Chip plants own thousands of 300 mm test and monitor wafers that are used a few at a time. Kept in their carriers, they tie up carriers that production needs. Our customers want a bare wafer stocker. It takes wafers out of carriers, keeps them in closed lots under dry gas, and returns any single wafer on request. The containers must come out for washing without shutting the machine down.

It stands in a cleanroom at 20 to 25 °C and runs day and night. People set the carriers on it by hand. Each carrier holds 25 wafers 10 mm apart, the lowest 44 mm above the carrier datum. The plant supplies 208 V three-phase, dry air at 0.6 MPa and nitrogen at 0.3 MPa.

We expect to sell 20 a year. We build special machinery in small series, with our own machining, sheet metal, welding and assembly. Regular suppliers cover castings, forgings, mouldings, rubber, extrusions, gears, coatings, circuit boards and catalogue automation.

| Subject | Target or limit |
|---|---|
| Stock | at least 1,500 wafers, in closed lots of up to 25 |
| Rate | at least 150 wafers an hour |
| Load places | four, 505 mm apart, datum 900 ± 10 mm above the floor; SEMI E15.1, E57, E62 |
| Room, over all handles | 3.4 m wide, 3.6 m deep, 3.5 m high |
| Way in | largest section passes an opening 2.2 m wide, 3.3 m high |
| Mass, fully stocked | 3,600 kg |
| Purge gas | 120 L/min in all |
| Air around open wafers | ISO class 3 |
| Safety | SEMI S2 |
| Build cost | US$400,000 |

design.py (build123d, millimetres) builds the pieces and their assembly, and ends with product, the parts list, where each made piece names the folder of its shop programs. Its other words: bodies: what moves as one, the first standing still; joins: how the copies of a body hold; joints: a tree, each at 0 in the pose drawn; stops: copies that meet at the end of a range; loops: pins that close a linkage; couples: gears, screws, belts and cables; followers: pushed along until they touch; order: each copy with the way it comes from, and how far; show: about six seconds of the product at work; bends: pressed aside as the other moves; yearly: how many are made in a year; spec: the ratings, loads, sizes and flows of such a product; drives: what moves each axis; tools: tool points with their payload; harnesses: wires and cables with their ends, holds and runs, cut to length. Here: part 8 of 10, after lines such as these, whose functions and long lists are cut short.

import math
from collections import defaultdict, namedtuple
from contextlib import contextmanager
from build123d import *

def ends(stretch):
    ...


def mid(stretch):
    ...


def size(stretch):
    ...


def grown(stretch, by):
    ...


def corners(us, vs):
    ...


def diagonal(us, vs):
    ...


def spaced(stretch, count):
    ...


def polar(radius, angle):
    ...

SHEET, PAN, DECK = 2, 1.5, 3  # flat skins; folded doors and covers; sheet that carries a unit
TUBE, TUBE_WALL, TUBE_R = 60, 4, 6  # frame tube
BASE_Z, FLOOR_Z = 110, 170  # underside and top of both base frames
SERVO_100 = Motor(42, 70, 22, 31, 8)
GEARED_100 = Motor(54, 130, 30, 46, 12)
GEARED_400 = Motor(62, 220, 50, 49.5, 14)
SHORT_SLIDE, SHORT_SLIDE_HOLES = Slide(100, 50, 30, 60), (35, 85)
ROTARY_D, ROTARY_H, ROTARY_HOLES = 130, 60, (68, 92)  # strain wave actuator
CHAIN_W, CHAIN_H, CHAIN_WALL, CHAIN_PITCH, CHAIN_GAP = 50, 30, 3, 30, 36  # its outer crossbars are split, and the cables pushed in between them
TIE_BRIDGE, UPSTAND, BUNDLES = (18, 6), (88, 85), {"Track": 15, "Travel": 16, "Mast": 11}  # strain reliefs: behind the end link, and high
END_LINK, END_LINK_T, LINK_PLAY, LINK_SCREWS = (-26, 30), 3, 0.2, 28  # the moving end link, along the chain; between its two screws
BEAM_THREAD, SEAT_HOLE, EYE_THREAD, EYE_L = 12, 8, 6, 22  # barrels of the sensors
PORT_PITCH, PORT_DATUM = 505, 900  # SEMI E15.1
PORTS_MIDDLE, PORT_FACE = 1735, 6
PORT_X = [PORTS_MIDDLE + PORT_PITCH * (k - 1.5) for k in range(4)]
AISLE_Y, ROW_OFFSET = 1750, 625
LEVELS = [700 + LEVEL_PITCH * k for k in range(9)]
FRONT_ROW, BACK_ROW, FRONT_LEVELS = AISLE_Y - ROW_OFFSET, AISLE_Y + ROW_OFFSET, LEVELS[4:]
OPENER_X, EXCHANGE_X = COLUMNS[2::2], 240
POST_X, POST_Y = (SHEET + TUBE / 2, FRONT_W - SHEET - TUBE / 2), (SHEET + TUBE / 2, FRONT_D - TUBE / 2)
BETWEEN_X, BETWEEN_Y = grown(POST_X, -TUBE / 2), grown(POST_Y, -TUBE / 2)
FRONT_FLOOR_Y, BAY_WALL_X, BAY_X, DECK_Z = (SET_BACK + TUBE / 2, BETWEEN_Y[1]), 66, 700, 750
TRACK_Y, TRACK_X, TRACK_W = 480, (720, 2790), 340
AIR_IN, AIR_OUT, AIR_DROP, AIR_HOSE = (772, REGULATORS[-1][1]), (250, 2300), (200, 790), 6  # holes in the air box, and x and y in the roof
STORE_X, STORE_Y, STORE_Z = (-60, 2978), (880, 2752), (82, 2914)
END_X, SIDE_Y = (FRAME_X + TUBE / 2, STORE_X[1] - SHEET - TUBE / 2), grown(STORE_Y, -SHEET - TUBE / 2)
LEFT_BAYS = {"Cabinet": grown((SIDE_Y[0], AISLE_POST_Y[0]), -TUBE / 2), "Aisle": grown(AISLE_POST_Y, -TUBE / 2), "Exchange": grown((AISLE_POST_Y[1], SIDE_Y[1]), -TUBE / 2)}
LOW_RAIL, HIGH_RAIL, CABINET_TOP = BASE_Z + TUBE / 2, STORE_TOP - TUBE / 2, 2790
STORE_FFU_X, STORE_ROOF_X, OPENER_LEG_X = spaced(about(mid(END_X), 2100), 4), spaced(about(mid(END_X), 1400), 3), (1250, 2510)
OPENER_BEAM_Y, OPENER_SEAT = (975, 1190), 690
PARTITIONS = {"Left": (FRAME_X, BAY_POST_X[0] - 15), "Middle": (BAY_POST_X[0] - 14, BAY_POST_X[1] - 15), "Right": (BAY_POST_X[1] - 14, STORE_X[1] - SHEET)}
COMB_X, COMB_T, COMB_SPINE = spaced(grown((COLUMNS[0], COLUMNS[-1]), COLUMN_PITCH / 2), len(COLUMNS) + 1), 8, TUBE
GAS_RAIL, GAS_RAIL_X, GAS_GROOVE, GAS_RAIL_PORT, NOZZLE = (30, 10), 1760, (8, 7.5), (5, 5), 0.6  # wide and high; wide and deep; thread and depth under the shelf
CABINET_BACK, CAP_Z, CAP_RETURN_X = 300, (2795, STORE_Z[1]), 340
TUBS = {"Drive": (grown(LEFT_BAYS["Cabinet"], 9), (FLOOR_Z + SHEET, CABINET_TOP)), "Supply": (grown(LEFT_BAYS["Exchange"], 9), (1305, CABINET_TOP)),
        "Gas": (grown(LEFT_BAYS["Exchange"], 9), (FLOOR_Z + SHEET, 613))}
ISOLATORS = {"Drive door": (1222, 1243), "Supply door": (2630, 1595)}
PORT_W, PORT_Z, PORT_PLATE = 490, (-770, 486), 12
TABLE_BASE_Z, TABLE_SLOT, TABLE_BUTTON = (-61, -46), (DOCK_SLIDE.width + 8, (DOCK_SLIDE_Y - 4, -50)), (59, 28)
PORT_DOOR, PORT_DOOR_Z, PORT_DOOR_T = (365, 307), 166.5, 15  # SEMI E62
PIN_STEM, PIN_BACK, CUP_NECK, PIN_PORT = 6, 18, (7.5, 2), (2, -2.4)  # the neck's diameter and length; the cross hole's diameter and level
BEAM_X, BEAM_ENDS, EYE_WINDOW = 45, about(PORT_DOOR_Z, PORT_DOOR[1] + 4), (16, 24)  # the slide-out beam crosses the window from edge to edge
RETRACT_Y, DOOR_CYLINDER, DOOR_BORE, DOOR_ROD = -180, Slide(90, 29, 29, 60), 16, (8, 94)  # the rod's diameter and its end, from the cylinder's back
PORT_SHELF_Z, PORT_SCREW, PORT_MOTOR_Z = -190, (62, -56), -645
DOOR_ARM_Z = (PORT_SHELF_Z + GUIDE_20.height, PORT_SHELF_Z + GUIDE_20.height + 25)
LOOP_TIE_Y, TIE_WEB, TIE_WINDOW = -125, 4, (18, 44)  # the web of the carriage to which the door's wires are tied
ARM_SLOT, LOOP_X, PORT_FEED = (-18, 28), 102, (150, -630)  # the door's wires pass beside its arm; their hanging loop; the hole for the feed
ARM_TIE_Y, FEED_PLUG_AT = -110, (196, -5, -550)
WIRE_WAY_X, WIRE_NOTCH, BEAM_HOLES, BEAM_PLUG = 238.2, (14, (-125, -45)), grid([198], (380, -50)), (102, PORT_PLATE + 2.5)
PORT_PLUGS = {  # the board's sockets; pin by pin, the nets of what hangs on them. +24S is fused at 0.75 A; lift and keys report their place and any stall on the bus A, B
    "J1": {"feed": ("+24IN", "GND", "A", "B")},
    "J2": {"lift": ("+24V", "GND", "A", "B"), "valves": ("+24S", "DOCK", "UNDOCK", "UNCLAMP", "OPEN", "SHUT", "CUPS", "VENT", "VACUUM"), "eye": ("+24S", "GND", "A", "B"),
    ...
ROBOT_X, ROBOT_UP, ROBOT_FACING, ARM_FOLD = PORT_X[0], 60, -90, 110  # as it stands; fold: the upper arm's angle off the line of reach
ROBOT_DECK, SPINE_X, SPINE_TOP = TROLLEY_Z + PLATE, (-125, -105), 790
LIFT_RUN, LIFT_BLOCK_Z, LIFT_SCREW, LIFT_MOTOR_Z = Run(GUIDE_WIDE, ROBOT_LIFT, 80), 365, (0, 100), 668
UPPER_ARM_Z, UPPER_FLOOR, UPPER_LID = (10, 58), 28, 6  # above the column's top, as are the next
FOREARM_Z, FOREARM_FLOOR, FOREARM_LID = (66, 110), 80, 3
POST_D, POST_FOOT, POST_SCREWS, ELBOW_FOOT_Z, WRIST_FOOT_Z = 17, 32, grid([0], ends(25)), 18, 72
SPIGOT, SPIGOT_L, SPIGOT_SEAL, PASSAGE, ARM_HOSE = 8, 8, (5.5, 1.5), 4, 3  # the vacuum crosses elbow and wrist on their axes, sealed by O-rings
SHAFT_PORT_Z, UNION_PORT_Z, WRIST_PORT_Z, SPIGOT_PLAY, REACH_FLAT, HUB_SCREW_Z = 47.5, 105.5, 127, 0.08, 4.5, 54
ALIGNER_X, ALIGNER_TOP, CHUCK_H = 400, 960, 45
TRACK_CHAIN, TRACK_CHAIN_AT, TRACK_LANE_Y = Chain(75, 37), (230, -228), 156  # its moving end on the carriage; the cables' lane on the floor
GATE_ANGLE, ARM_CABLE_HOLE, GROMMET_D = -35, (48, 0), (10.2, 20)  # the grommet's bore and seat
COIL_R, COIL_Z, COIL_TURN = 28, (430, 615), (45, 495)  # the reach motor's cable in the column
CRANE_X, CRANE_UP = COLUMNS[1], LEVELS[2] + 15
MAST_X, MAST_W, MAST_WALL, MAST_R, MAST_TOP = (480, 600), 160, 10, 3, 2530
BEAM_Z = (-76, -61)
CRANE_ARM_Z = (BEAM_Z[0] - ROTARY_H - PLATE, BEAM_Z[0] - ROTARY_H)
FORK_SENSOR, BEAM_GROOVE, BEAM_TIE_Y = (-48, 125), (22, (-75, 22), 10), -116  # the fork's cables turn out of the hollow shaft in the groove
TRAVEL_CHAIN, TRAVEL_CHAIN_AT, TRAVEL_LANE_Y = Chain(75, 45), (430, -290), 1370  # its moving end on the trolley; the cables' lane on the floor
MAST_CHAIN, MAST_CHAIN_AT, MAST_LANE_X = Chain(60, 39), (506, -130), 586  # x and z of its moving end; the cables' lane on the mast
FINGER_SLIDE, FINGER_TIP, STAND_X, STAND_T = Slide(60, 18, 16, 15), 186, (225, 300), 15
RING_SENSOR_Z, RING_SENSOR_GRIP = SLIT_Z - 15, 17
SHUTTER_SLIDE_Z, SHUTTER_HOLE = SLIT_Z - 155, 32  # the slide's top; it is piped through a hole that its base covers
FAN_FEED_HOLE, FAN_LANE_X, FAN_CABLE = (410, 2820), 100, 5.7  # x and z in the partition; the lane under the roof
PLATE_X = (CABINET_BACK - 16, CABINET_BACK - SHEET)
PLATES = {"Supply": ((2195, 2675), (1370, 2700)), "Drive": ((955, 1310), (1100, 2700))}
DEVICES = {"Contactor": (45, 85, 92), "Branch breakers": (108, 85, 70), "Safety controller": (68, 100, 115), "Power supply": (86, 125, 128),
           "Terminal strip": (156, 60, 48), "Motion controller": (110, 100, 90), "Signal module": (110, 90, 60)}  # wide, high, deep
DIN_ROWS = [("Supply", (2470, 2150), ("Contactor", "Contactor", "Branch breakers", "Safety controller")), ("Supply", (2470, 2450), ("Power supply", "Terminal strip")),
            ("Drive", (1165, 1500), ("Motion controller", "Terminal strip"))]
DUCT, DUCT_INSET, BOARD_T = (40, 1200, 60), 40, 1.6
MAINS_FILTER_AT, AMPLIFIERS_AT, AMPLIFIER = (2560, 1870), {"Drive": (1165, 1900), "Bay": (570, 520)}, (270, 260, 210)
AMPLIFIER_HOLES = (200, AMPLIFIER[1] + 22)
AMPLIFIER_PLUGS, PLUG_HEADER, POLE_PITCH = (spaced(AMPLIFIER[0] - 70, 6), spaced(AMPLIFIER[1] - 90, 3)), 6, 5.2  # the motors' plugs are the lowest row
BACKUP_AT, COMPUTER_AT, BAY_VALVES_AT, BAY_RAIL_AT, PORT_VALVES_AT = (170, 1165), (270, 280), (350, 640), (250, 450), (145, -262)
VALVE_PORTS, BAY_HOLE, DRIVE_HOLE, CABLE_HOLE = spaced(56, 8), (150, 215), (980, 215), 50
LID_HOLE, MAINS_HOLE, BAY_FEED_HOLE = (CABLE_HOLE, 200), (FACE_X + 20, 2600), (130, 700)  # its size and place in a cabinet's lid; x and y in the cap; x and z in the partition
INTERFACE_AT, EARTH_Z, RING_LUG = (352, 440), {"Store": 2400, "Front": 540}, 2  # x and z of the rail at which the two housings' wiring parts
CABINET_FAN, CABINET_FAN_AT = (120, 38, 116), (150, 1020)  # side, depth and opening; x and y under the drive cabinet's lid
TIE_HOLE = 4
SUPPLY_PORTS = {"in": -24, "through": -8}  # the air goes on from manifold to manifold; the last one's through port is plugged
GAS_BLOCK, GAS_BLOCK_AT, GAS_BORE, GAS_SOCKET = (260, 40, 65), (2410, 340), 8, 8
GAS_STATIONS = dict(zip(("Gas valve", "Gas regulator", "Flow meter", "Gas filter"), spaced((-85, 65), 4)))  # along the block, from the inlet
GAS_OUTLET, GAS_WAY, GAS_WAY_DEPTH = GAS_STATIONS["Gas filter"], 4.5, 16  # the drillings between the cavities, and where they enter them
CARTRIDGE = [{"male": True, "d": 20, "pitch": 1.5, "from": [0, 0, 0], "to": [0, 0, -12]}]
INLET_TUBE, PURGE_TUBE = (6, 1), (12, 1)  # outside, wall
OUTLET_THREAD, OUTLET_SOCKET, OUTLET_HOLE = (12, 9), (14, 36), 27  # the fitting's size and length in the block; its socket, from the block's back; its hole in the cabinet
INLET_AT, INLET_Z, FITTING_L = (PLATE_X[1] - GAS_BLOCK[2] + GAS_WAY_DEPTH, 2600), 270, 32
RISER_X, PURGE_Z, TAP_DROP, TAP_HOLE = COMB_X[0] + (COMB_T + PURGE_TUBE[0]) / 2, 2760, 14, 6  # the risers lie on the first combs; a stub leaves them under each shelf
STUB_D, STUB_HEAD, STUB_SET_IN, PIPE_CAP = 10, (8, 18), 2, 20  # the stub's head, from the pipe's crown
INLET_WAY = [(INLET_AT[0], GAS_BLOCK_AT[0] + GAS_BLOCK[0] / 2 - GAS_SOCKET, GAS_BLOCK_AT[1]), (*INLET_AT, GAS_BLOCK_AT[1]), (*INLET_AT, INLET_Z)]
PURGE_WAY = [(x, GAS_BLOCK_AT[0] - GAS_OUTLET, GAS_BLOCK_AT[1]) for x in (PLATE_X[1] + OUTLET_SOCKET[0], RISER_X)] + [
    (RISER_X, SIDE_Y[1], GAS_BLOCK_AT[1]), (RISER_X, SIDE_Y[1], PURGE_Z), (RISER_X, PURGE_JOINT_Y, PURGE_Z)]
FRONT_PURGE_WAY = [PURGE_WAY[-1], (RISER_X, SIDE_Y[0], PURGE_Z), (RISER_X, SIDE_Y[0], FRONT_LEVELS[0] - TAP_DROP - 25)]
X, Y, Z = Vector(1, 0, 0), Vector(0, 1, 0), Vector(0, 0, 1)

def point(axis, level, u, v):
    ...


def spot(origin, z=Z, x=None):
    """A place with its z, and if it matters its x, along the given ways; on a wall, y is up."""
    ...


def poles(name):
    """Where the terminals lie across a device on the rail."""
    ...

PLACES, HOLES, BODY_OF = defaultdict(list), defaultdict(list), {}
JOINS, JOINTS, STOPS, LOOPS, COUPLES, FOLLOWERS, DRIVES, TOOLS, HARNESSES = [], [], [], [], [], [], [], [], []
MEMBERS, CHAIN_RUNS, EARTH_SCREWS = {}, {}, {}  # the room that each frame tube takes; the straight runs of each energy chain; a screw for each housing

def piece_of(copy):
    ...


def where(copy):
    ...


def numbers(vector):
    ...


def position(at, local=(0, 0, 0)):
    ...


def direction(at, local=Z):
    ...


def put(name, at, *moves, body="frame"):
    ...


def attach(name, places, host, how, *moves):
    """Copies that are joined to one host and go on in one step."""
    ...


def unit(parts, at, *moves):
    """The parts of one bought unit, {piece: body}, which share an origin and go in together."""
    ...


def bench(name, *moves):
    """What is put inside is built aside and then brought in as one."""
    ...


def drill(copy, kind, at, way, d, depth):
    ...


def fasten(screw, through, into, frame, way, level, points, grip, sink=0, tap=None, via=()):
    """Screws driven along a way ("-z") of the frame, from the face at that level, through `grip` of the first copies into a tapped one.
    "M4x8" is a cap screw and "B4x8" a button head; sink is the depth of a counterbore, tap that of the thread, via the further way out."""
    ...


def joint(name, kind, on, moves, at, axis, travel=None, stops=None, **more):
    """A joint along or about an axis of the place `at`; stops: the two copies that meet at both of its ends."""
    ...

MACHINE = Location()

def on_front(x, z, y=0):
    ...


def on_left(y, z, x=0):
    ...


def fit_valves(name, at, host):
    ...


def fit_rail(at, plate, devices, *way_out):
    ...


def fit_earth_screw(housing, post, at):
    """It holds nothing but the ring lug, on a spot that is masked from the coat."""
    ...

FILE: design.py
def lay_out_bushings():
    """Each hole that mains or motor cables pass is lined."""
    attach("Mains gland", [spot((*MAINS_HOLE, CAP_Z[1] - PAN), -Z, Y)], "Far cap-1", "snap", -Z * 20, X * 400, Y * (AISLE_Y - MAINS_HOLE[1]), -Z * 300, X * 3000)
    for name, lid in (("Supply", "Wide lid-2"), ("Drive", "Narrow lid-1")):
        attach("Cable bushing", [spot(lid_hole(name), -Z)], lid, "snap")
    attach("Cable bushing", [on_left(*DRIVE_HOLE, CABINET_BACK - SHEET)], "Drive tub-1", "snap")
    attach("Wall sleeve", [spot(point("y", TUBS["Drive"][0][0] + SHEET, *BAY_FEED_HOLE), Y)], "Drive tub-1", "snap")
    attach("Fan bushing", [on_front(*FAN_FEED_HOLE, STORE_Y[0])], "Left partition-1", "snap")


def lay_out_cabinets():
    face, out = PLATE_X[0], -X * 500
    for name, (ys, zs) in PLATES.items():
        with bench(f"{name.lower()} plate", out):
            plate = put(f"{name} plate", Pos(face, mid(ys), mid(zs)))
            attach("Wiring duct", [on_left(ys[0] + DUCT_INSET, mid(zs), face)], plate, "glue")
            shaft = f"{name.lower()} door breaker"
            joint(shaft, "hinge", "frame", shaft, on_left(*ISOLATORS[f"{name} door"], face - 85), Z, (0, 90))
            screwed = [("Breaker", ISOLATORS[f"{name} door"], (50, 146), 4)]
            screwed += [("Mains filter", MAINS_FILTER_AT, (40, 214), 2)] if name == "Supply" else [("Servo amplifier", AMPLIFIERS_AT[name], AMPLIFIER_HOLES, 4)]
            for device, at, holes, grip in screwed:
                copy, *_ = unit({device: "frame", **({"Breaker shaft": shaft} if device == "Breaker" else {})}, on_left(*at, face), -X * 50)
                fasten("M5x8", [copy], plate, where(copy), "-z", grip, diagonal(*holes), grip)
            for _, at, devices in (row for row in DIN_ROWS if row[0] == name):
                fit_rail(on_left(*at, face), plate, devices)
        fasten("M4x20", [plate], f"{name} tub-1", MACHINE, "+x", face, corners(grown(ys, -20), grown(zs, -20)), size(PLATE_X))
    attach("Backup supply", [Pos(*BACKUP_AT, FLOOR_Z + SHEET)], "Near floor-1", "rests", Z * 10, out)
    attach("Cabinet fan", [spot((*CABINET_FAN_AT, CABINET_TOP), -Z)], "Narrow lid-1", "snap", -Z * 50, out)
    attach("Oxygen sensor", [spot((*lid_hole("Supply")[:2], TUBS["Supply"][1][0] - SHEET), -Z)], "Wide lid-1", "snap", -Z * 40, -Y * ROW_OFFSET)
    fit_rail(on_front(*INTERFACE_AT, STORE_Y[0]), "Left partition-1", ["Terminal strip", "Signal module"])
    fit_earth_screw("Store", "Door post-2", spot((END_X[0], LEFT_BAYS["Exchange"][0], EARTH_Z["Store"]), Y))


def fit_riser(name, way, y, levels):
    """A length of the main, with a stub for each of these shelves."""
    pipe = put(name, Pos(way[0]))
    for stub in attach("Pipe stub", [spot((RISER_X + PURGE_TUBE[0] / 2, y, z - TAP_DROP), X) for z in levels], pipe, "weld"):
        drill(stub, "tap", position(where(stub), Z * STUB_HEAD[1]), -X, GAS_RAIL_PORT[0], 6)
    return pipe


def lay_out_purge():
    at, cabinet = on_left(*GAS_BLOCK_AT, PLATE_X[1]), "Gas tub-1"
    with bench("gas panel", -X * 500):
        block = put("Gas block", at)
        pipe, = attach("Inlet pipe", [Pos(INLET_WAY[0])], block, "weld", Y * 30)
        fitting, = attach("Inlet fitting", [spot((*INLET_AT, INLET_Z - FITTING_L), -Z)], pipe, "weld")
        put("Supply nut", where(fitting), -Z * 30)
        for name, x in GAS_STATIONS.items():
            put(name, at * Pos(x, 0, GAS_BLOCK[2]), -X * 50)
            drill(block, "tap", position(at, (x, 0, GAS_BLOCK[2])), X, CARTRIDGE[0]["d"], 14)
        outlet = put("Outlet fitting", at * spot((GAS_OUTLET, 0, 0), -Z), X * 30)
        drill(block, "tap", where(outlet).position, -X, OUTLET_THREAD[0], OUTLET_THREAD[1] + 2)
    fasten("M5x35", [block], cabinet, at, "-z", GAS_BLOCK[2], diagonal(GAS_BLOCK[0] - 16, 26), GAS_BLOCK[2], 35)
    drill(cabinet, "clear", where(outlet).position, X, OUTLET_HOLE, SHEET)
    drill("Far floor-1", "clear", (INLET_AT[0] - 8, INLET_AT[1], FLOOR_Z), Z, 40, SHEET)
    with bench("back riser", X * 230, -Y * 570, X * 2700):
        riser = fit_riser("Purge pipe", PURGE_WAY, SIDE_Y[1], LEVELS)
    with bench("front riser", X * 30, Y * 350, Z * 1500):  # let down through a fan unit's opening
        front = fit_riser("Front purge pipe", FRONT_PURGE_WAY, SIDE_Y[0], FRONT_LEVELS)
        attach("Pipe cap", [spot(FRONT_PURGE_WAY[-1], -Z)], front, "weld")
    JOINS.extend([[riser, outlet, "crimp"], [front, riser, "weld"]])
    for upright, y, z in (("Back comb-1", SIDE_Y[1], LEVELS[-1] + 100), ("Front comb-1", SIDE_Y[0], FRONT_LEVELS[0] + 100)):
        way = (X * 50, Y * (AISLE_Y - y), X * 2600)
        clip = put("Pipe clip", spot((COMB_X[0] + COMB_T / 2, y, z), X, Z), *way)
        fasten("B4x8", [clip], upright, where(clip), "-z", 3, [(0, 17)], 3, tap=COMB_T, via=way)


def lay_out_controller_bay():
    computer = put("Computer", Pos(*COMPUTER_AT, FLOOR_Z + SHEET), Z * 10, Y * 800)
    fasten("B4x8", [computer], "Front floor-1", where(computer), "-z", 3, diagonal(318, 180), 3)
    wall, deck = BAY_X - DECK, "Bay deck-1"
    attach("Deck bushing", [on_left(*BAY_HOLE, wall)], deck, "snap")
    fit_valves("Valve manifold", on_left(*BAY_VALVES_AT, wall) * Rot(0, 0, 90), deck)
    amplifier = put("Servo amplifier", on_left(*AMPLIFIERS_AT["Bay"], wall), -X * 10, Y * 500)
    fasten("M5x8", [amplifier], deck, where(amplifier), "-z", 4, diagonal(*AMPLIFIER_HOLES), 4)
    fit_rail(on_left(*BAY_RAIL_AT, wall), deck, ["Terminal strip", "Motion controller"], Y * 700)
    fit_earth_screw("Front", "Back post-1", spot((BETWEEN_X[0], POST_Y[1], EARTH_Z["Front"]), X))


# ==================== Wiring ====================

HOSE, ROW_SLACK, LOWER, UPPER = 4, 1.01, -1, 1
INTERFACE_STRIP, BAY_STRIP = "Terminal strip-3", "Terminal strip-4"
PHASES, DC = ("L1", "L2", "L3"), ("+24IN", "GND")
COLOURS = {"L1": "brown", "L2": "black", "L3": "grey", "PE": "green-yellow", "+24IN": "red", "GND": "blue"}
MOTOR_CORES = (("U", "black"), ("V", "brown"), ("W", "grey"), ("PE", "green-yellow"), ("DSL+", "white"), ("DSL-", "blue"), ("BRAKE+", "red"), ("BRAKE-", "violet"))
TORQUE_OFF, TOWER_TIERS = ("TORQUE A", "TORQUE B", "GND"), ("RED", "AMBER", "GREEN", "BLUE", "WHITE")
BUS, SENSOR, STEPPER = ("+24IN", "GND", "A", "B"), ("+24IN", "GND", "CELL"), ("+24IN", "GND", "DATA+", "DATA-")


def last(name, back=0):
    return f"{name}-{len(PLACES[name]) - back}"


def end(copy, by, at, out, row=None, frame=None, **more):
    """An end of a harness, in the coordinates of its piece or of a frame."""
    frame = frame or where(copy)
    return {"on": copy, "by": by, "at": numbers(position(frame, at)), "out": numbers(direction(frame, out)), **({"row": numbers(direction(frame, row))} if row else {}), **more}


def tie(copy, frame, at, along, off, d, wall=0):
    """A cable tie holds a bundle of that size on a face, whose normal is `off`; it goes round a bar, or through two holes in a wall."""
    for side in ends(d + TIE_HOLE + 2) if wall else ():
        drill(copy, "clear", position(frame, Vector(at) + along.cross(off).normalized() * side), direction(frame, -off), TIE_HOLE, wall)
    return {"tie": copy, **passing(frame, Vector(at) + off * (d / 2), along)}


def stuck(copy, frame, at, along, off, d):
    """A bonded tie base, where there is no way round or through."""
    return {"by": "glue", "on": copy, **passing(frame, Vector(at) + off * (d / 2), along)}


def row_of(name, copy, start, finish, count, off, d, wall=0):
    """Holds evenly spaced along a line in the machine: ties through a wall, or bonded tie bases."""
    way = Vector(finish) - Vector(start)
    seats = [(copy, MACHINE, Vector(start) + way * share, way, off, d) for share in spaced((0, 1), count)]
    return {f"{name} {k}": tie(*seat, wall) if wall else stuck(*seat) for k, seat in enumerate(seats, 1)}


def passing(frame, at, along):
    return {"at": numbers(position(frame, at)), "along": numbers(direction(frame, along.normalized()))}


def chain_ties(name, chain, upstand=None):
    """The strain relief behind both end links, and on the bracket's upstand, which faces that way."""
    at, (fixed, moving), r, (behind, high), d = where(f"{name} chain-1"), CHAIN_RUNS[name], chain.radius + CHAIN_H / 2, TIE_BRIDGE, BUNDLES[name]
    tongue = at, (moving + behind, 0, r + LINK_PLAY), -X, -Z, d, END_LINK_T + DECK
    tie(f"{name} bracket-1", *tongue)  # the tie goes through both
    holds = {"fixed": tie(f"{name} chain-1", at, (fixed + behind, 0, high - r), -X, Z, d), "moving": tie(f"{name} end link-1", *tongue)}
    if upstand is not None:
        holds["upstand"] = tie(f"{name} bracket-1", at, Vector(moving + UPSTAND[0], 0, r + UPSTAND[1] - 15) - upstand * (d / 2), Z, upstand, d, DECK)
    return {f"{name.lower()} {place_}": hold for place_, hold in holds.items()}


def motor_plug(amplifier, k):
    return amplifier_plug(amplifier, k, "pluggable 3.81 8", 0, fitted_in_place=True)


def amplifier_plug(amplifier, k, by, row=2, **more):
    return end(amplifier, by, (AMPLIFIER_PLUGS[0][k], AMPLIFIER_PLUGS[1][row], AMPLIFIER[2] + PLUG_HEADER), Z, Y, keyed="coding pins and labels", **more)


def breaker_terminals(breaker, row):
    return end(breaker, "ferrule", (0, 54 * row, 64), Z, X, pitch=25)


def network_socket(controller, x):
    return end(controller, "RJ45", (x, 0, DEVICES["Motion controller"][2]), Z, X, keyed="labels")


def terminals(device, first, row=LOWER, count=4):
    """Ferrules in the lower or the upper row, from that terminal on."""
    _, h, d = DEVICES[piece_of(device)]
    places = poles(piece_of(device))
    return end(device, "ferrule", (mid((places[first], places[first + count - 1])), row * (h / 2 - 8), d - 18), Z, X, pitch=round(places[1] - places[0], 2))


def valve_port(valves, k):
    return end(valves, "fitting", (-32, VALVE_PORTS[k], 9), -X)


def supply_port(valves, name, **more):
    return end(valves, "fitting", (32, SUPPLY_PORTS[name], 9), X, **more)


def motor_cable(axis, mm2, d, amps, brake=False):
    """Power, feedback and brake in one screened cable, from the amplifier's plug."""
    loads = (amps, amps, amps, 0, 0.1, 0.1, 0.4, 0.4)
    cores = [[net if net == "PE" else f"{axis} {net}", str(pin), str(pin), shade, load] for pin, ((net, shade), load) in enumerate(zip(MOTOR_CORES[:8 if brake else 6], loads), 1)]
    return {"kind": f"{len(cores)}x{mm2} screened robot cable", "d": d, "from": f"{axis} drive", "to": axis, "cores": cores}


def signal_cable(device, nets, amps, mm2=0.14, d=3.6):
    cores = [[net if net in BUS else f"{device} {net}", str(pin), str(pin), shade, amps if pin < 3 else 0.01] for pin, (net, shade) in enumerate(zip(nets, ("brown", "blue", "black", "white")), 1)]
    return {"kind": f"{len(nets)}x{mm2} screened robot cable", "d": d, "from": f"{device} terminals", "to": device, "cores": cores}


def hose(start, finish, d=HOSE):
    return {"kind": f"PU hose {d}x{0.65 * d:.1f}", "d": d, "from": start, "to": finish}


def mains_cable(start, finish, amps):
    return power_cable(start, finish, ("fans L1", "fans L2", "PE"), 0.75, FAN_CABLE, amps)


def colour(net):
    return COLOURS.get(net.split()[-1], "white")


def phases(stage):
    return [f"{stage} {phase}" for phase in PHASES]


def power_cable(start, finish, nets, mm2, d, amps):
    cores = [[net, str(pin), str(pin), colour(net), amps * (net != "PE")] for pin, net in enumerate(nets, 1)]
    return {"kind": f"{len(nets)}x{mm2} cable", "d": d, "from": start, "to": finish, "cores": cores}


def network_cable(start, finish):
    return {"kind": "Cat6", "d": 5.6, "from": start, "to": finish}


def singles(start, finish, nets, mm2, amps, pins=(1, 1)):
    """Single wires between two ends, from these pins on."""
    return [[net, f"{start}.{pins[0] + k}", f"{finish}.{pins[1] + k}", f"{mm2} mm2 {colour(net)}", amps * (net != "PE")] for k, net in enumerate(nets)]


def signals(start, first, device, nets, amps=0.02):
    """Thin wires from these terminals on to all pins of a device."""
    return [[net, f"{start}.{first + k}", f"{device}.{k + 1}", f"AWG24 flex {colour(net)}", amps] for k, net in enumerate(nets)]


def common(net, start, devices, pin):
    """One wire that is looped from device to device."""
    pins = [start, *(f"{device}.{pin}" for device in devices)]
    return [[net, a, b, f"AWG24 flex {colour(net)}", 0.1] for a, b in zip(pins, pins[1:])]


def in_series(loop, *stations):
    """Two channels in a ring. A station is a device, or a row of terminals and the first of its four: channel A in and out, channel B in and out."""
    ring = [station if isinstance(station, tuple) else (station, 1) for station in (*stations, stations[0])]
    return [[f"{loop} {channel}{n}", f"{a}.{leaves + 2 * k + 1}", f"{b}.{arrives + 2 * k}", "AWG24 flex yellow", 0.02]
            for k, channel in enumerate("AB") for n, ((a, leaves), (b, arrives)) in enumerate(zip(ring, ring[1:]), 1)]


def switch_plug(n):
    return end(f"Door switch-{n}", "Micro-Fit 2x2", (14, 40, 11), Y, X)


def stop_plug(n, **more):
    return end(f"Stop button-{n}", "Micro-Fit 2x2", (0, 0, -40), -Z, X, **more)


def gauge_plug(n):
    return end(f"Pressure gauge-{n}", "JST PH 3", (0, 8, -22), -Z, X, keyed="labels")


def gauge_port(n):
    return end(f"Pressure gauge-{n}", "fitting", (0, -8, -22), -Z)


def jumper(name, after, start, finish, via, cable=None, wires=None):
    """A short link that needs no hold; wires: nets, mm2 and amps."""
    run = ["from", *via, "to"]
    harness(name, after, MACHINE, {"from": start, "to": finish}, {}, [tied(*run) if wires else run], [cable] if cable else [], singles("from", "to", *wires) if wires else [])


def tied(*via):
    return {"via": list(via), "cover": "ties"}


def harness(name, after, frame, ends_, holds, runs, cables=(), wires=()):
    """The points of the runs are given in the frame, or as vectors in the machine's. Two holds with no length between them lie in a row."""
    def led(via):
        way = []
        for item, following in zip(via, [*via[1:], None]):
            way.append(numbers(position(frame, item)) if isinstance(item, tuple) else numbers(item) if isinstance(item, Vector) else item)
            if isinstance(item, str) and isinstance(following, str):
                way.append(math.ceil(ROW_SLACK * math.dist(holds[item]["at"], holds[following]["at"])))
        return way

    runs = [{**run, "via": led(run["via"])} if isinstance(run, dict) else led(run) for run in runs]
    HARNESSES.append({"name": name, "after": after, "ends": ends_, "holds": holds, "runs": runs, "wires": list(wires), "cables": list(cables)})


def wire_port(n, at):
    """Down from the board beside the right bezel bar; one branch lies on the table, one hangs in a loop to the door."""
    plate, base, arm, door, valves, clamp = map(last, ("Port plate", "Table base", "Door arm", "Port door", "Port manifold", "Clamp actuator case"))
    dock_slide, cylinder, middle = last("Dock slide body"), last("Door cylinder"), where(door)
    hoses = ("shut", "open", "upper cup", "lower cup", "dock", "undock", "clamp", "unclamp")
    beams = {"upper beam": ("Beam sender", PORT_PLUGS["J2"]["upper beam"], 372), "lower beam": ("Beam receiver", PORT_PLUGS["J3"]["lower beam"], -42)}
    ends_ = {
        **{ref: {"board": last("Port board"), "ref": ref} for ref in PORT_PLUGS},
        **{f"{name} valve": valve_port(valves, k) for k, name in enumerate(hoses)},
        "feed": end(plate, "Micro-Fit 2x2", FEED_PLUG_AT, Z, X, at, mates=f"Port feeds.port {n}"),
        "lift": end(last("Port motor"), "JST XH 4", (27, 0, -92), X, Y),
        "valves": end(valves, "JST PH 9", (32, 20, 9), X, Y),
        "eye": end(last("Pedestal eye"), "JST PH 4", (0, -25, 10), -Y, X),
        "button": end(last("Table button"), "JST PH 2", (15, 4, -20), -Z, X),
        **{beam: end(plate, f"PicoBlade {len(nets)}", (*BEAM_PLUG, z), X, Z, at, mates=f"Port {n} {beam}.plug", fitted_in_place=True) for beam, (_, nets, z) in beams.items()},
        "keys": end(last("Key slide body"), "JST PH 4", (-16, 10, 9), Y, X),
        "mapper": end(last("Mapping sensor"), "lead", (0, -5.7, -18), -Y),
        "upper cup": end(last("Door pin", 1), "fitting", (0, -PIN_STEM / 2, -PIN_BACK - 2), -Y),
        "lower cup": end(last("Door pin"), "fitting", (-PIN_STEM / 2, 0, -PIN_BACK - 2), -X),
        "shut": end(cylinder, "fitting", (74, -DOOR_CYLINDER.width / 2, 14), -Y),
        "open": end(cylinder, "fitting", (14, -DOOR_CYLINDER.width / 2, 14), -Y),
        "door reeds": end(cylinder, "lead", (60, -DOOR_CYLINDER.width / 2, 7), -Y),
        "dock": end(dock_slide, "fitting", (120, -31, 8), -Y),
        "undock": end(dock_slide, "fitting", (130, -31, 8), -Y),
        "dock reeds": end(dock_slide, "JST PH 3", (141, -31, 8), -Y, X),
        "clamp": end(clamp, "fitting", (-8, -6, -32), -Z),
        "unclamp": end(clamp, "fitting", (-8, 6, -32), -Z),
        "clamp reed": end(clamp, "lead", (12, 15, -12), Y),
        "left seat": end(last("Seat sensor", 1), "solder", (4, 0, -13), X),
        "right seat": end(last("Seat sensor"), "solder", (-4, 0, -13), -X),
    }
    holds = {
        "top": stuck(plate, at, (222, 0, 382), X - Z, -Y, 9),
        "over window": stuck(plate, at, (135, PORT_PLATE, 372), X, Y, 3),
        "under window": stuck(plate, at, (135, PORT_PLATE, -42), X, Y, 3),
        "way 1": stuck(plate, at, (WIRE_WAY_X, 0, 335), -Z, -Y, 9),
        "way 2": stuck(plate, at, (WIRE_WAY_X, 0, 150), -Z, -Y, 9),
        "way 3": stuck(plate, at, (WIRE_WAY_X, 0, -35), -Z, -Y, 9),
        "fork": tie(plate, at, (180, 0, -150), -Z, -Y, 14, PORT_PLATE),
        "side": tie(plate, at, (202, 0, -262), -Z, -Y, 12, PORT_PLATE),
        "low": tie(plate, at, (180, 0, -400), -Z, -Y, 6, PORT_PLATE),
        "lower": tie(plate, at, (180, 0, -520), -Z, -Y, 6, PORT_PLATE),
        "lowest": tie(plate, at, (178, 0, -662), -Z, -Y, 6, PORT_PLATE),
        "loop": tie(plate, at, (LOOP_X, 0, -400), -Z, -Y, 12, PORT_PLATE),
        "carriage": tie(last("Door carriage"), at, (LOOP_X - 8, LOOP_TIE_Y, PORT_SHELF_Z - 8), Z, X, 12, TIE_WEB),
        "arm 1": tie(arm, at, (0, ARM_TIE_Y, DOOR_ARM_Z[1]), Y - X, Z, 8),
        "arm 2": tie(arm, at, (10, -15, mid(DOOR_ARM_Z)), Y, X, 8),
        "arm 3": tie(arm, at, (10, 29, -95), Z, X, 8),
        "arm 4": tie(arm, at, (10, 22, 0), Z, X, 8),
        "door 1": stuck(door, middle, (14, PORT_DOOR_T, -80), Z, Y, 6),
        "door 2": stuck(door, middle, (72, PORT_DOOR_T, 10), Z, Y, 6),
        "table": tie(base, at, (105, -110, TABLE_BASE_Z[1]), -Y, Z, 8, size(TABLE_BASE_Z)),
        "table middle": tie(base, at, (90, -195, TABLE_BASE_Z[1]), -Y, Z, 8, size(TABLE_BASE_Z)),
        "table front": tie(base, at, (45, -380, TABLE_BASE_Z[1]), -Y, Z, 3, size(TABLE_BASE_Z)),
        "under table": tie(base, at, (110, -135, TABLE_BASE_Z[0]), -2 * X - Y, -Z, 8, size(TABLE_BASE_Z)),
        "clamp back": tie(clamp, where(clamp), (0, 15, -24), Z, Y, 3),
    }
    runs = [
        ["J1", 75, "top"], ["J2", 80, "top"], ["J3", 75, "top"],
        ["upper beam", 30, "over window", 140, (198, 6, BEAM_HOLES[0][1]), (200, -14, 400), "top"],
        tied("top", 55, "way 1", 195, "way 2", 195, "way 3", 160, (226, -6, -85), "fork", 140, "side", 190, (195, -8, -310), "loop"),
        ["lower beam", 30, "under window", 205, (198, 6, BEAM_HOLES[1][1]), (192, -16, -80), "fork"],
        ["side", 145, "low", 125, "lower", 150, "lowest", 150, "lift"], ["valves", 130, "low"], ["low", 152, "feed"], {"via": ["lowest", 345, (110, -130, -735), "eye"], "cover": "sleeve"},
        ["shut valve", 165, (160, -12, -190), "side"], ["open valve", 150, (164, -16, -194), "side"],
        ["upper cup valve", 136, (168, -20, -198), "side"], ["lower cup valve", 130, (172, -24, -202), "side"],
        ["dock valve", 90, "fork"], ["undock valve", 90, "fork"], ["clamp valve", 90, "fork"], ["unclamp valve", 95, "fork"],
        {"via": ["loop", 420, (LOOP_X, -65, -475), "carriage"], "cover": "braid"},
        ["carriage", 102, "shut"], ["carriage", 112, "open"], ["carriage", 100, "door reeds"],
        {"via": ["carriage", 170, (65, -140, -125), "arm 1", 120, (-12, -80, -128), (2, -50, -129), "arm 2", 80, "arm 3", 100, "arm 4"], "cover": "braid"},
        ["arm 4", 95, "lower cup"], ["arm 4", 90, "door 1", 135, "keys"], ["door 1", 115, "door 2", 185, "upper cup"], ["door 2", 190, (0, 33, 275), "mapper"],
        tied("fork", 230, (160, -25, -45), "table"), ["table", 90, "table middle", 205, (48, -290, -43), "table front", 125, "button"],
        ["table middle", 105, "dock"], ["table middle", 100, "undock"], ["table middle", 90, "dock reeds"],
        ["fork", 200, "under table", 165, (40, -160, -90), "clamp back", 110, "left seat"], ["clamp back", 110, "right seat"], ["clamp back", 25, "clamp reed"],
        ["under table", 175, (30, -175, -90), "clamp"], ["under table", 170, (30, -168, -90), "unclamp"],
    ]
    wires = []
    for ref, devices in PORT_PLUGS.items():
        pins = [(device, pin, net) for device, nets in devices.items() for pin, net in enumerate(nets, 1)]
        for k, (device, pin, net) in enumerate(pins, 1):
            supply = net[0] == "+" or net == "GND"
            amps = {"feed": 2.5, "lift": 1.8, "keys": 0.42}.get(device, 0.1) if supply else 0.02
            wires.append([net, f"{ref}.{k}", f"{device}.{pin}", f"AWG{22 if amps > 1 else 26} flex {'red' if net[0] == '+' else 'black' if supply else 'white'}", amps])
    harness(f"Port {n}", base, at, ends_, holds, runs, [hose(f"{name} valve", name) for name in hoses], wires)
    for beam, (sensor, nets, z) in beams.items():  # each sensor's lead gets its plug once it is through the plate
        lead = {"sensor": end(last(sensor), "lead", (0, 0, -EYE_L), -Z), "plug": {**ends_[beam], "out": numbers(-X), "mates": f"Port {n}.{beam}"}}
        cores = [[net, f"sensor.{pin}", f"plug.{pin}", f"AWG26 flex {colour(net)}", 0.02] for pin, net in enumerate(nets, 1)]
        harness(f"Port {n} {beam}", base, at, lead, {}, [["sensor", 76, (BEAM_X + 8, 15, z - math.copysign(9, z)), "plug"]], wires=cores)


def wire_port_feeds():
    """24 V and the serial bus, from the bay's terminals along the floor to the plug behind each port."""
    floor, deck, strip, lane = "Front floor-1", "Bay deck-1", last("Terminal strip"), TRACK_LANE_Y - 24
    ends_, holds = {}, {"wall": tie(deck, MACHINE, (BAY_X - DECK, 280, 300), -Z, -X, 14, DECK), "bay": tie(floor, MACHINE, (860, lane, FLOOR_Z + SHEET), X, Z, 14)}
    runs, before = [tied("wall", 385, (645, 190, 228), (BAY_X, BAY_HOLE[0] - 10, BAY_HOLE[1]), "bay")], "bay"
    for n, x in enumerate(PORT_X, 1):
        at, plate = Pos(x, PORT_FACE, PORT_DATUM), f"Port plate-{n}"
        ends_[f"port {n} terminals"] = terminals(strip, 4 * n + 8)
        ends_[f"port {n}"] = end(plate, "Micro-Fit 2x2", FEED_PLUG_AT, -Z, X, at, mates=f"Port {n}.feed", after=f"@port {n}")
        holds[f"floor {n}"] = stuck(floor, MACHINE, (x + 60, lane, FLOOR_Z + SHEET), X, Z, (14, 12, 11, 6)[n - 1])
        runs += [[f"port {n} terminals", 225, "wall"], tied(before, 185 if n == 1 else PORT_PITCH + 20, f"floor {n}"),
                 [f"floor {n}", 345, (x + PORT_FEED[0], PORT_FACE + 6, PORT_DATUM + PORT_FEED[1]), f"port {n}"]]
        before = f"floor {n}"
    harness("Port feeds", "@port 1", MACHINE, ends_, holds, runs, [signal_cable(f"port {n}", BUS, 2.5, 0.5, 5.6) for n in range(1, len(PORT_X) + 1)])


def pipe_arm(upper_at, elbow_at):
    """The vacuum's two hoses inside the links."""
    ports = [end(f"{name} post-1", "fitting", (-POST_FOOT / 2, 0, mid(zs)), -X) for name, zs in (("Elbow", (ELBOW_FOOT_Z, UPPER_FLOOR)), ("Wrist", (WRIST_FOOT_Z, FOREARM_FLOOR)))]
    shaft, union = end("Reach motor shaft-1", "fitting", (GEARED_100.shaft / 2, 0, SHAFT_PORT_Z), X), end("Forearm lid-1", "fitting", (16, 0, UNION_PORT_Z), X)
    harness("Upper arm hose", "Shoulder pulley-1", upper_at, {"shaft": shaft, "post": ports[0]}, {}, [["shaft", 210, "post"]], [hose("shaft", "post", ARM_HOSE)])
    harness("Forearm hose", "Forearm belt-1", elbow_at, {"union": union, "post": ports[1]}, {}, [["union", 205, "post"]], [hose("union", "post", ARM_HOSE)])


def wire_robot(at):
    """Through the chain to the carriage, in a standing loop to the lift, and up the hollow shaft.
    In the column the reach motor's cable lies in a loose coil, which winds up and opens as the robot turns."""
    floor, carriage, spine, amplifier, level = "Front floor-1", "Robot carriage-1", "Robot spine-1", last("Servo amplifier"), FLOOR_Z + SHEET
    ends_ = {
        **{f"{axis} drive": motor_plug(amplifier, k) for k, axis in enumerate(("track", "lift", "turn", "reach"), 2)},
        "ejector": valve_port(last("Valve manifold"), 0),
        "track": end("Track motor-1", "lead", (34, 9, 8 - GEARED_400.length), Y),
        "lift": end("Robot lift motor-1", "lead", (36, 0, -100), X),
        "turn": end(last("Rotary case"), "Micro-Fit 2x3", (*ARM_CABLE_HOLE, 0), -Z, X, fitted_in_place=True),
        "reach": end("Reach motor-1", "Micro-Fit 2x3", (20, 0, -GEARED_100.length), -Z, Y, fitted_in_place=True),
        "union": end("Reach motor-1", "fitting", (0, 0, -GEARED_100.length), -Z),
    }
    holds = {
        "bay": tie(floor, MACHINE, (470, 330, level), -Y, Z, 16, SHEET),
        "wall": tie(floor, MACHINE, (590, TRACK_LANE_Y + 6, level), X, Z, 16, SHEET),
        **{f"lane {k}": tie(floor, MACHINE, (x, TRACK_LANE_Y, level), X, Z, 16) for k, x in enumerate((860, 1250, 1620, 1990), 1)},
        **chain_ties("Track", TRACK_CHAIN),
        "deck": tie(carriage, at, (190, -95, ROBOT_DECK), -X, Z, 14, 15),
        "drum": tie(carriage, at, (-20, -115, ROBOT_DECK), -X, Z, 14, 15),
        "spine": tie(spine, at, (SPINE_X[1], -81, 320), Z, X, 11),
        "loop": tie(spine, at, (SPINE_X[1], -81, 480), Z, X, 11),
        "grommet": {"by": "Lift grommet-1", **passing(where("Lift grommet-1"), (0, 0, -6), -Z)},
        "riser": tie(spine, at, (SPINE_X[1], 81, 320), Z, X, 6),
        "riser middle": tie(spine, at, (SPINE_X[1], 81, 455), Z, X, 6),
        "riser top": tie(spine, at, (SPINE_X[1], 81, 590), Z, X, 6),
    }
    x, y = ROBOT_X, TRACK_Y
    coil = [numbers(Vector(x, y, ROBOT_UP + z) + Vector(polar(COIL_R, ROBOT_FACING + angle))) for z, angle in zip(spaced(COIL_Z, 6), spaced(COIL_TURN, 6)[::-1])]
    runs = [
        ["track drive", 435, "bay"], ["lift drive", 405, "bay"], ["turn drive", 375, "bay"], ["reach drive", 350, "bay"], ["ejector", 555, (620, 380, 450), (500, 400, 230), "bay"],
        tied("bay", 235, "wall", 290, (BAY_X, BAY_HOLE[0] + 10, BAY_HOLE[1] - 5), "lane 1", 405, "lane 2", 385, "lane 3", 385, "lane 4", 230, (2075, 204, 182), "track fixed"),
        {"via": ["track fixed", TRACK_CHAIN.links * CHAIN_PITCH + 36, "track moving"], "chain": True},
        ["track moving", 365, (x + 325, y - 150, 400), "track"],
        tied("track moving", 330, (x + 335, y - 160, 290), "deck", 220, "drum", 145, "spine", 165, "loop"),
        {"via": ["loop", 385, (x - 40, y - 86, 575), "grommet"], "cover": "braid"},
        ["grommet", 168, (x + 34, y - 45, 300), "turn"],
        ["grommet", 629, (x + 10, y - 45, 296), (x - 3, y, 400), *coil, "reach"], ["grommet", 545, (x + 12, y - 45, 298), (x + 3, y, 400), "union"],
        ["drum", 295, (x - 80, y, ROBOT_DECK + 5), "riser", 138, "riser middle", 138, "riser top", 220, (x - 94, y + 116, LIFT_MOTOR_Z), "lift"],
    ]
    cables = [motor_cable("track", 0.5, 7.4, 2.6, brake=True), motor_cable("lift", 0.25, 6, 1.6, brake=True), motor_cable("turn", 0.25, 5.2, 1.2), motor_cable("reach", 0.25, 5.2, 0.9), hose("ejector", "union")]
    for item in (*ends_.values(), *holds.values()):
        if BODY_OF[item.get("on") or item.get("tie") or item["by"]] == "frame":
            item["after"] = "@robot"
    harness("Robot", "Track bracket-1", MACHINE, ends_, holds, runs, cables)

def wire_aligner(at):
    """Through the deck under the motor, to the bay's terminals and its second ejector."""
    deck, strip, valves = "Bay deck-1", last("Terminal strip"), last("Valve manifold")
    ends_ = {
        "chuck terminals": terminals(strip, 0), "edge terminals": terminals(strip, 4), "ejector": valve_port(valves, 2),
        "chuck": end("Aligner motor-1", "M8 4", (12, 0, -SERVO_100.length), -Z),
        "union": end("Aligner motor-1", "fitting", (0, 0, -SERVO_100.length), -Z),
        "edge": end("Edge sensor-1", "M8 4", (-190, -25, 20), -Y),
    }
    holds = {
        "deck": tie(deck, MACHINE, (ALIGNER_X - 80, TRACK_Y, DECK_Z), X, Z, 4, DECK),
        "under": tie(deck, MACHINE, (ALIGNER_X + 130, TRACK_Y - 70, DECK_Z - DECK), X, -Z, 8, DECK),
        "wall": tie(deck, MACHINE, (BAY_X - DECK, 270, 690), -Z, -X, 8, DECK),
    }
    runs = [
        ["chuck", 275, (10, 0, -215), "under"], ["union", 315, (0, 0, -215), "under"],
        ["edge", 345, (-185, -105, -20), "deck", 265, (-10, 0, -212), (30, -15, -250), "under", 275, "wall"],
        ["wall", 240, (280, -185, -410), "ejector"], ["wall", 335, (215, -130, -480), "chuck terminals"], ["wall", 330, (215, -145, -480), "edge terminals"],
    ]
    harness("Aligner", "@aligner", at, ends_, holds, runs, [signal_cable("chuck", BUS, 1.5, 0.25, 4.4), signal_cable("edge", BUS, 0.25, 0.25, 4.4), hose("ejector", "union")])


def cabinet_holds(d, shift):
    """Down the drive cabinet's plate and back wall, and out over the store's floor; `shift` lays several bundles side by side."""
    plate, tub_, y = "Drive plate-1", "Drive tub-1", DRIVE_HOLE[0] + shift
    return {
        "plate": tie(plate, MACHINE, (PLATE_X[0], 1065 + 2 * shift, 1330), -Z, -X, d, DECK),
        "back 1": tie(tub_, MACHINE, (PLATE_X[1], y + shift, 950), -Z, -X, d, SHEET),
        "back 2": tie(tub_, MACHINE, (PLATE_X[1], y + shift, 450), -Z, -X, d, SHEET),
        "floor": tie("Near floor-1", MACHINE, (390, y + shift, FLOOR_Z + SHEET), X, Z, d, SHEET),
    }


def wire_crane(at, lifted):
    """Through one chain to the trolley and a hanging one to the hoist; the fork's cables twist in the turntable's hollow shaft."""
    floor, mast, arm, beam, level, side = "Near floor-1", "Mast-1", "Hoist arm-1", "Fork beam-1", FLOOR_Z + SHEET, -MAST_W / 2
    ends_ = {
        **{f"{axis} drive": motor_plug("Servo amplifier-1", k) for k, axis in enumerate(("travel", "hoist", "turn", "fork"))},
        "cell terminals": terminals("Motion controller-1", 0),
        "travel": end("Travel motor-1", "lead", (51, 0, -232), X),
        "hoist": end("Crane motor-1", "lead", (48, 9, -232), Y),
        "turn": end(last("Rotary case"), "lead", (ROTARY_D / 2, 0, 10), X, fitted_in_place=True),
        "fork": end("Fork motor-1", "Micro-Fit 2x3", (24, 9, 8 - SERVO_100.length), Y, Z, fitted_in_place=True),
        "cell": end(last("Beam sensor"), "JST PH 3", (0, 0, -18), -Z, X),
    }
    holds = {
        **cabinet_holds(18, 14),
        **{f"lane {k}": tie(floor, MACHINE, (x, TRAVEL_LANE_Y, level), X, Z, 18, SHEET) for k, x in enumerate((845, 1320, 1745), 1)},
        **chain_ties("Travel", TRAVEL_CHAIN, -Y), **chain_ties("Mast", MAST_CHAIN, -Y),
        **{f"mast {k}": stuck(mast, at, (MAST_LANE_X, side, z), Z, -Y, d) for k, (z, d) in enumerate(((600, 14), (1040, 14), (1475, 14), (1960, 8), (2450, 8)), 1)},
        "arm": stuck(arm, lifted, (330, -75, mid(CRANE_ARM_Z)), -X, -Y, 10),
        "under arm": tie(arm, lifted, (150, -45, CRANE_ARM_Z[0]), -X, -Z, 8, size(CRANE_ARM_Z)),
        "beam": tie(beam, lifted, (0, BEAM_TIE_Y, BEAM_Z[0]), -Y, -Z, 8, size(BEAM_Z)),
        **{f"beam side {k}": stuck(beam, lifted, (-60, y, mid(BEAM_Z)), Y, -X, 4) for k, y in enumerate((-40, 20), 1)},
        "beam end": stuck(beam, lifted, (55, -290, BEAM_Z[0]), -Y, -Z, 6),
    }
    x, y, z = CRANE_X, AISLE_Y, CRANE_UP
    runs = [
        ["travel drive", 670, (40, 1200, 1600), "plate"], ["hoist drive", 660, (40, 1175, 1600), "plate"], ["turn drive", 645, (40, 1150, 1600), "plate"],
        ["fork drive", 640, (40, 1125, 1600), "plate"], ["cell terminals", 300, "plate"],
        tied("plate", 450, "back 1", 515, "back 2", 365, (265, DRIVE_HOLE[0] + 14, 270), (CABINET_BACK, DRIVE_HOLE[0] + 10, DRIVE_HOLE[1]), "floor", 630, "lane 1", 490, "lane 2", 440, "lane 3",
             310, (1795, 1415, 183), "travel fixed"),
        {"via": ["travel fixed", TRAVEL_CHAIN.links * CHAIN_PITCH + 36, "travel moving"], "chain": True},
        ["travel upstand", 335, (x + 460, y - 220, 475), "travel"],
        ["travel moving", 126, (x + 502, y + TRAVEL_CHAIN_AT[1], 360), "travel upstand"],
        tied("travel upstand", 305, "mast 1", 455, "mast 2", 450, "mast 3"), ["mast 3", 500, "mast 4", 505, "mast 5", 460, (x + MAST_LANE_X, y - 80, 2620), "hoist"],
        ["mast 3", 125, "mast fixed"],
        {"via": ["mast fixed", MAST_CHAIN.links * CHAIN_PITCH + 36, "mast moving"], "chain": True},
        ["mast moving", 123, (x + MAST_CHAIN_AT[0], y - 240, z - 58), "mast upstand"],
        tied("mast upstand", 445, (x + 460, y - 350, z - 110), (x + 395, y - 180, z - 150), "arm"), ["arm", 300, "turn"],
        ["arm", 215, "under arm", 380, (x + 40, y - 15, z - 195), (x, y + 5, z - 110), (x, y - 45, z - 71), "beam", 200, "beam end", 150, "fork"],
        ["beam", 190, (x - 30, y - 150, z - 82), (x - 60, y - 110, z - 75), "beam side 1", 62, "beam side 2", 160, (x - 60, y + 60, z - 90), (x - 50, y + 102, z - 112), "cell"],
    ]
    cables = [motor_cable("travel", 0.5, 7.4, 4.4, brake=True), motor_cable("hoist", 0.5, 7.4, 4.4, brake=True), motor_cable("turn", 0.25, 5.2, 1.2), motor_cable("fork", 0.25, 5.2, 0.9),
              signal_cable("cell", SENSOR, 0.03)]
    harness("Crane", "@crane", MACHINE, ends_, holds, runs, cables)


def wire_opener(n, at):
    """The fingers' cables come down their stands; all go along the front beam and down its leg to the drive cabinet."""
    base, beam, shift, x = last("Opener base"), "Bench beam-1", 8 - 8.5 * n, at.position.X
    face, z = OPENER_BEAM_Y[0] + TUBE / 2, OPENER_SEAT - 8 - 16 * n
    ends_ = {
        "lift drive": motor_plug("Servo amplifier-1", 3 + n), "cell terminals": {**terminals("Motion controller-1", 4 * n), "fitted_in_place": True},
        "left terminals": terminals("Terminal strip-2", 8 * n - 8), "right terminals": terminals("Terminal strip-2", 8 * n - 4),
        "lift": end(last("Opener motor"), "lead", (24, 9, -92), Y),
        "cell": end(last("Ring sensor"), "lead", (0, 0, -EYE_L), -Z),
        "left": end(last("Finger slide body", 1), "lead", (-16, -10, 8), -Y),
        "right": end(last("Finger slide body"), "lead", (-16, -10, 8), -Y),
    }
    holds = {
        **cabinet_holds(11, shift),
        "lane": tie("Near floor-1", MACHINE, (845, 1075 + 2 * shift, FLOOR_Z + SHEET), X, Z, 11, SHEET),
        "leg": stuck("Bench leg-1", MACHINE, (OPENER_LEG_X[0] - 2 * shift - 10, face, 270 + 20 * n), Z, Y, 11),
        "beam": stuck(beam, MACHINE, (x - 195, face, z), X, Y, 11),
        "beam end": stuck(beam, MACHINE, (x + 195, face, z), X, Y, 4),
    }
    for side, back in (("left", 1), ("right", 0)):
        stand = last("Finger stand", back)
        holds[f"{side} stand"] = stuck(stand, where(stand), (size(STAND_X) / 2, 0, 200), -Z, X, 4 if back else 7)
    runs = [
        ["lift drive", 645, (40, 1110 - 25 * n, 1600), "plate"], ["cell terminals", 310, "plate"], ["left terminals", 225, "plate"], ["right terminals", 210, "plate"],
        tied("plate", 450, "back 1", 505, "back 2", 365, (265, DRIVE_HOLE[0] + shift, 270), (CABINET_BACK, DRIVE_HOLE[0] + shift, DRIVE_HOLE[1]), "floor", 485, "lane", 510, "leg",
             435 + x - OPENER_X[0], "beam"),
        ["beam", 220, "lift"], ["right stand", 245, (x + STAND_X[1] + 20, FRONT_ROW, RING_SENSOR_Z - 25), "cell"],
        ["beam", 825, (x - 230, 1100, 630), "right stand", 190, "right"], ["beam", 405, "beam end", 730, "left stand", 190, "left"],
    ]
    cables = [motor_cable("lift", 0.25, 6, 0.9, brake=True), signal_cable("cell", SENSOR, 0.03), signal_cable("left", STEPPER, 0.35), signal_cable("right", STEPPER, 0.35)]
    harness(f"Opener {n}", f"@opener {n}", MACHINE, ends_, holds, runs, cables)


def wire_shutters():
    """Air and reed switches: from the bay along the partition's front, up between the slits, and to the base of each slide."""
    deck, valves, inputs, wall, low, riser = "Bay deck-1", "Valve manifold-1", last("Motion controller"), STORE_Y[0], 300, mid(tuple(OPENER_X))
    walls, ends_, cables = [f"{side} partition-1" for side in PARTITIONS], {}, []
    holds = {
        "valves": tie(deck, MACHINE, (BAY_X - DECK, 370, 340), Y - Z, -X, 12, DECK),
        "bay": tie(deck, MACHINE, (BAY_X - DECK, 770, low), Y, -X, 12, DECK),
        **{f"wall {k}": stuck(walls[k > 1], MACHINE, (x, wall, low), X, -Y, 12) for k, x in enumerate((830, 1300, 1770), 1)},
        **{f"riser {k}": stuck(walls[1], MACHINE, (riser, wall, z), Z, -Y, 12) for k, z in enumerate((430, 770), 1)},
    }
    runs = [tied("valves", 430, "bay", 235, "wall 1", 485, "wall 2", 485, "wall 3", 195, "riser 1", 355, "riser 2")]
    for n, x in enumerate(OPENER_X, 1):
        slide, reeds = f"Short slide body-{n}", f"shutter {n}"
        ends_[f"{reeds} terminals"], ends_[reeds] = terminals(inputs, 3 * n - 3, LOWER, 3), end(slide, "M8 3", (57, 0, 0), -Z, X)
        holds[f"head {n}"] = stuck(walls[n], MACHINE, (mid((x, riser)), wall, SHUTTER_SLIDE_Z - SHORT_SLIDE.length / 2), X, -Y, 8)
        runs += [[f"{reeds} terminals", 290, "valves"], tied("riser 2", 265, f"head {n}"), [f"head {n}", 235, reeds]]
        cables.append(signal_cable(reeds, ("+24IN", "SHUT", "OPEN"), 0.02))
        for k, name in enumerate((f"shut {n}", f"open {n}")):
            ends_[f"{name} valve"], ends_[name] = valve_port(valves, 2 + 2 * n + k), end(slide, "fitting", (44, ends(12)[k], 0), -Z)
            runs += [[f"{name} valve", 325, (625, 365, 450), "valves"], [f"head {n}", 240, name]]
            cables.append(hose(f"{name} valve", name))
    harness("Shutters", "@front housing", MACHINE, ends_, holds, runs, cables)


def air_line(name, after, frame, start, finish, holds, *via, d=AIR_HOSE):
    harness(name, after, frame, {"from": start, "to": finish}, holds, [["from", *via, "to"]], [hose("from", "to", d)])
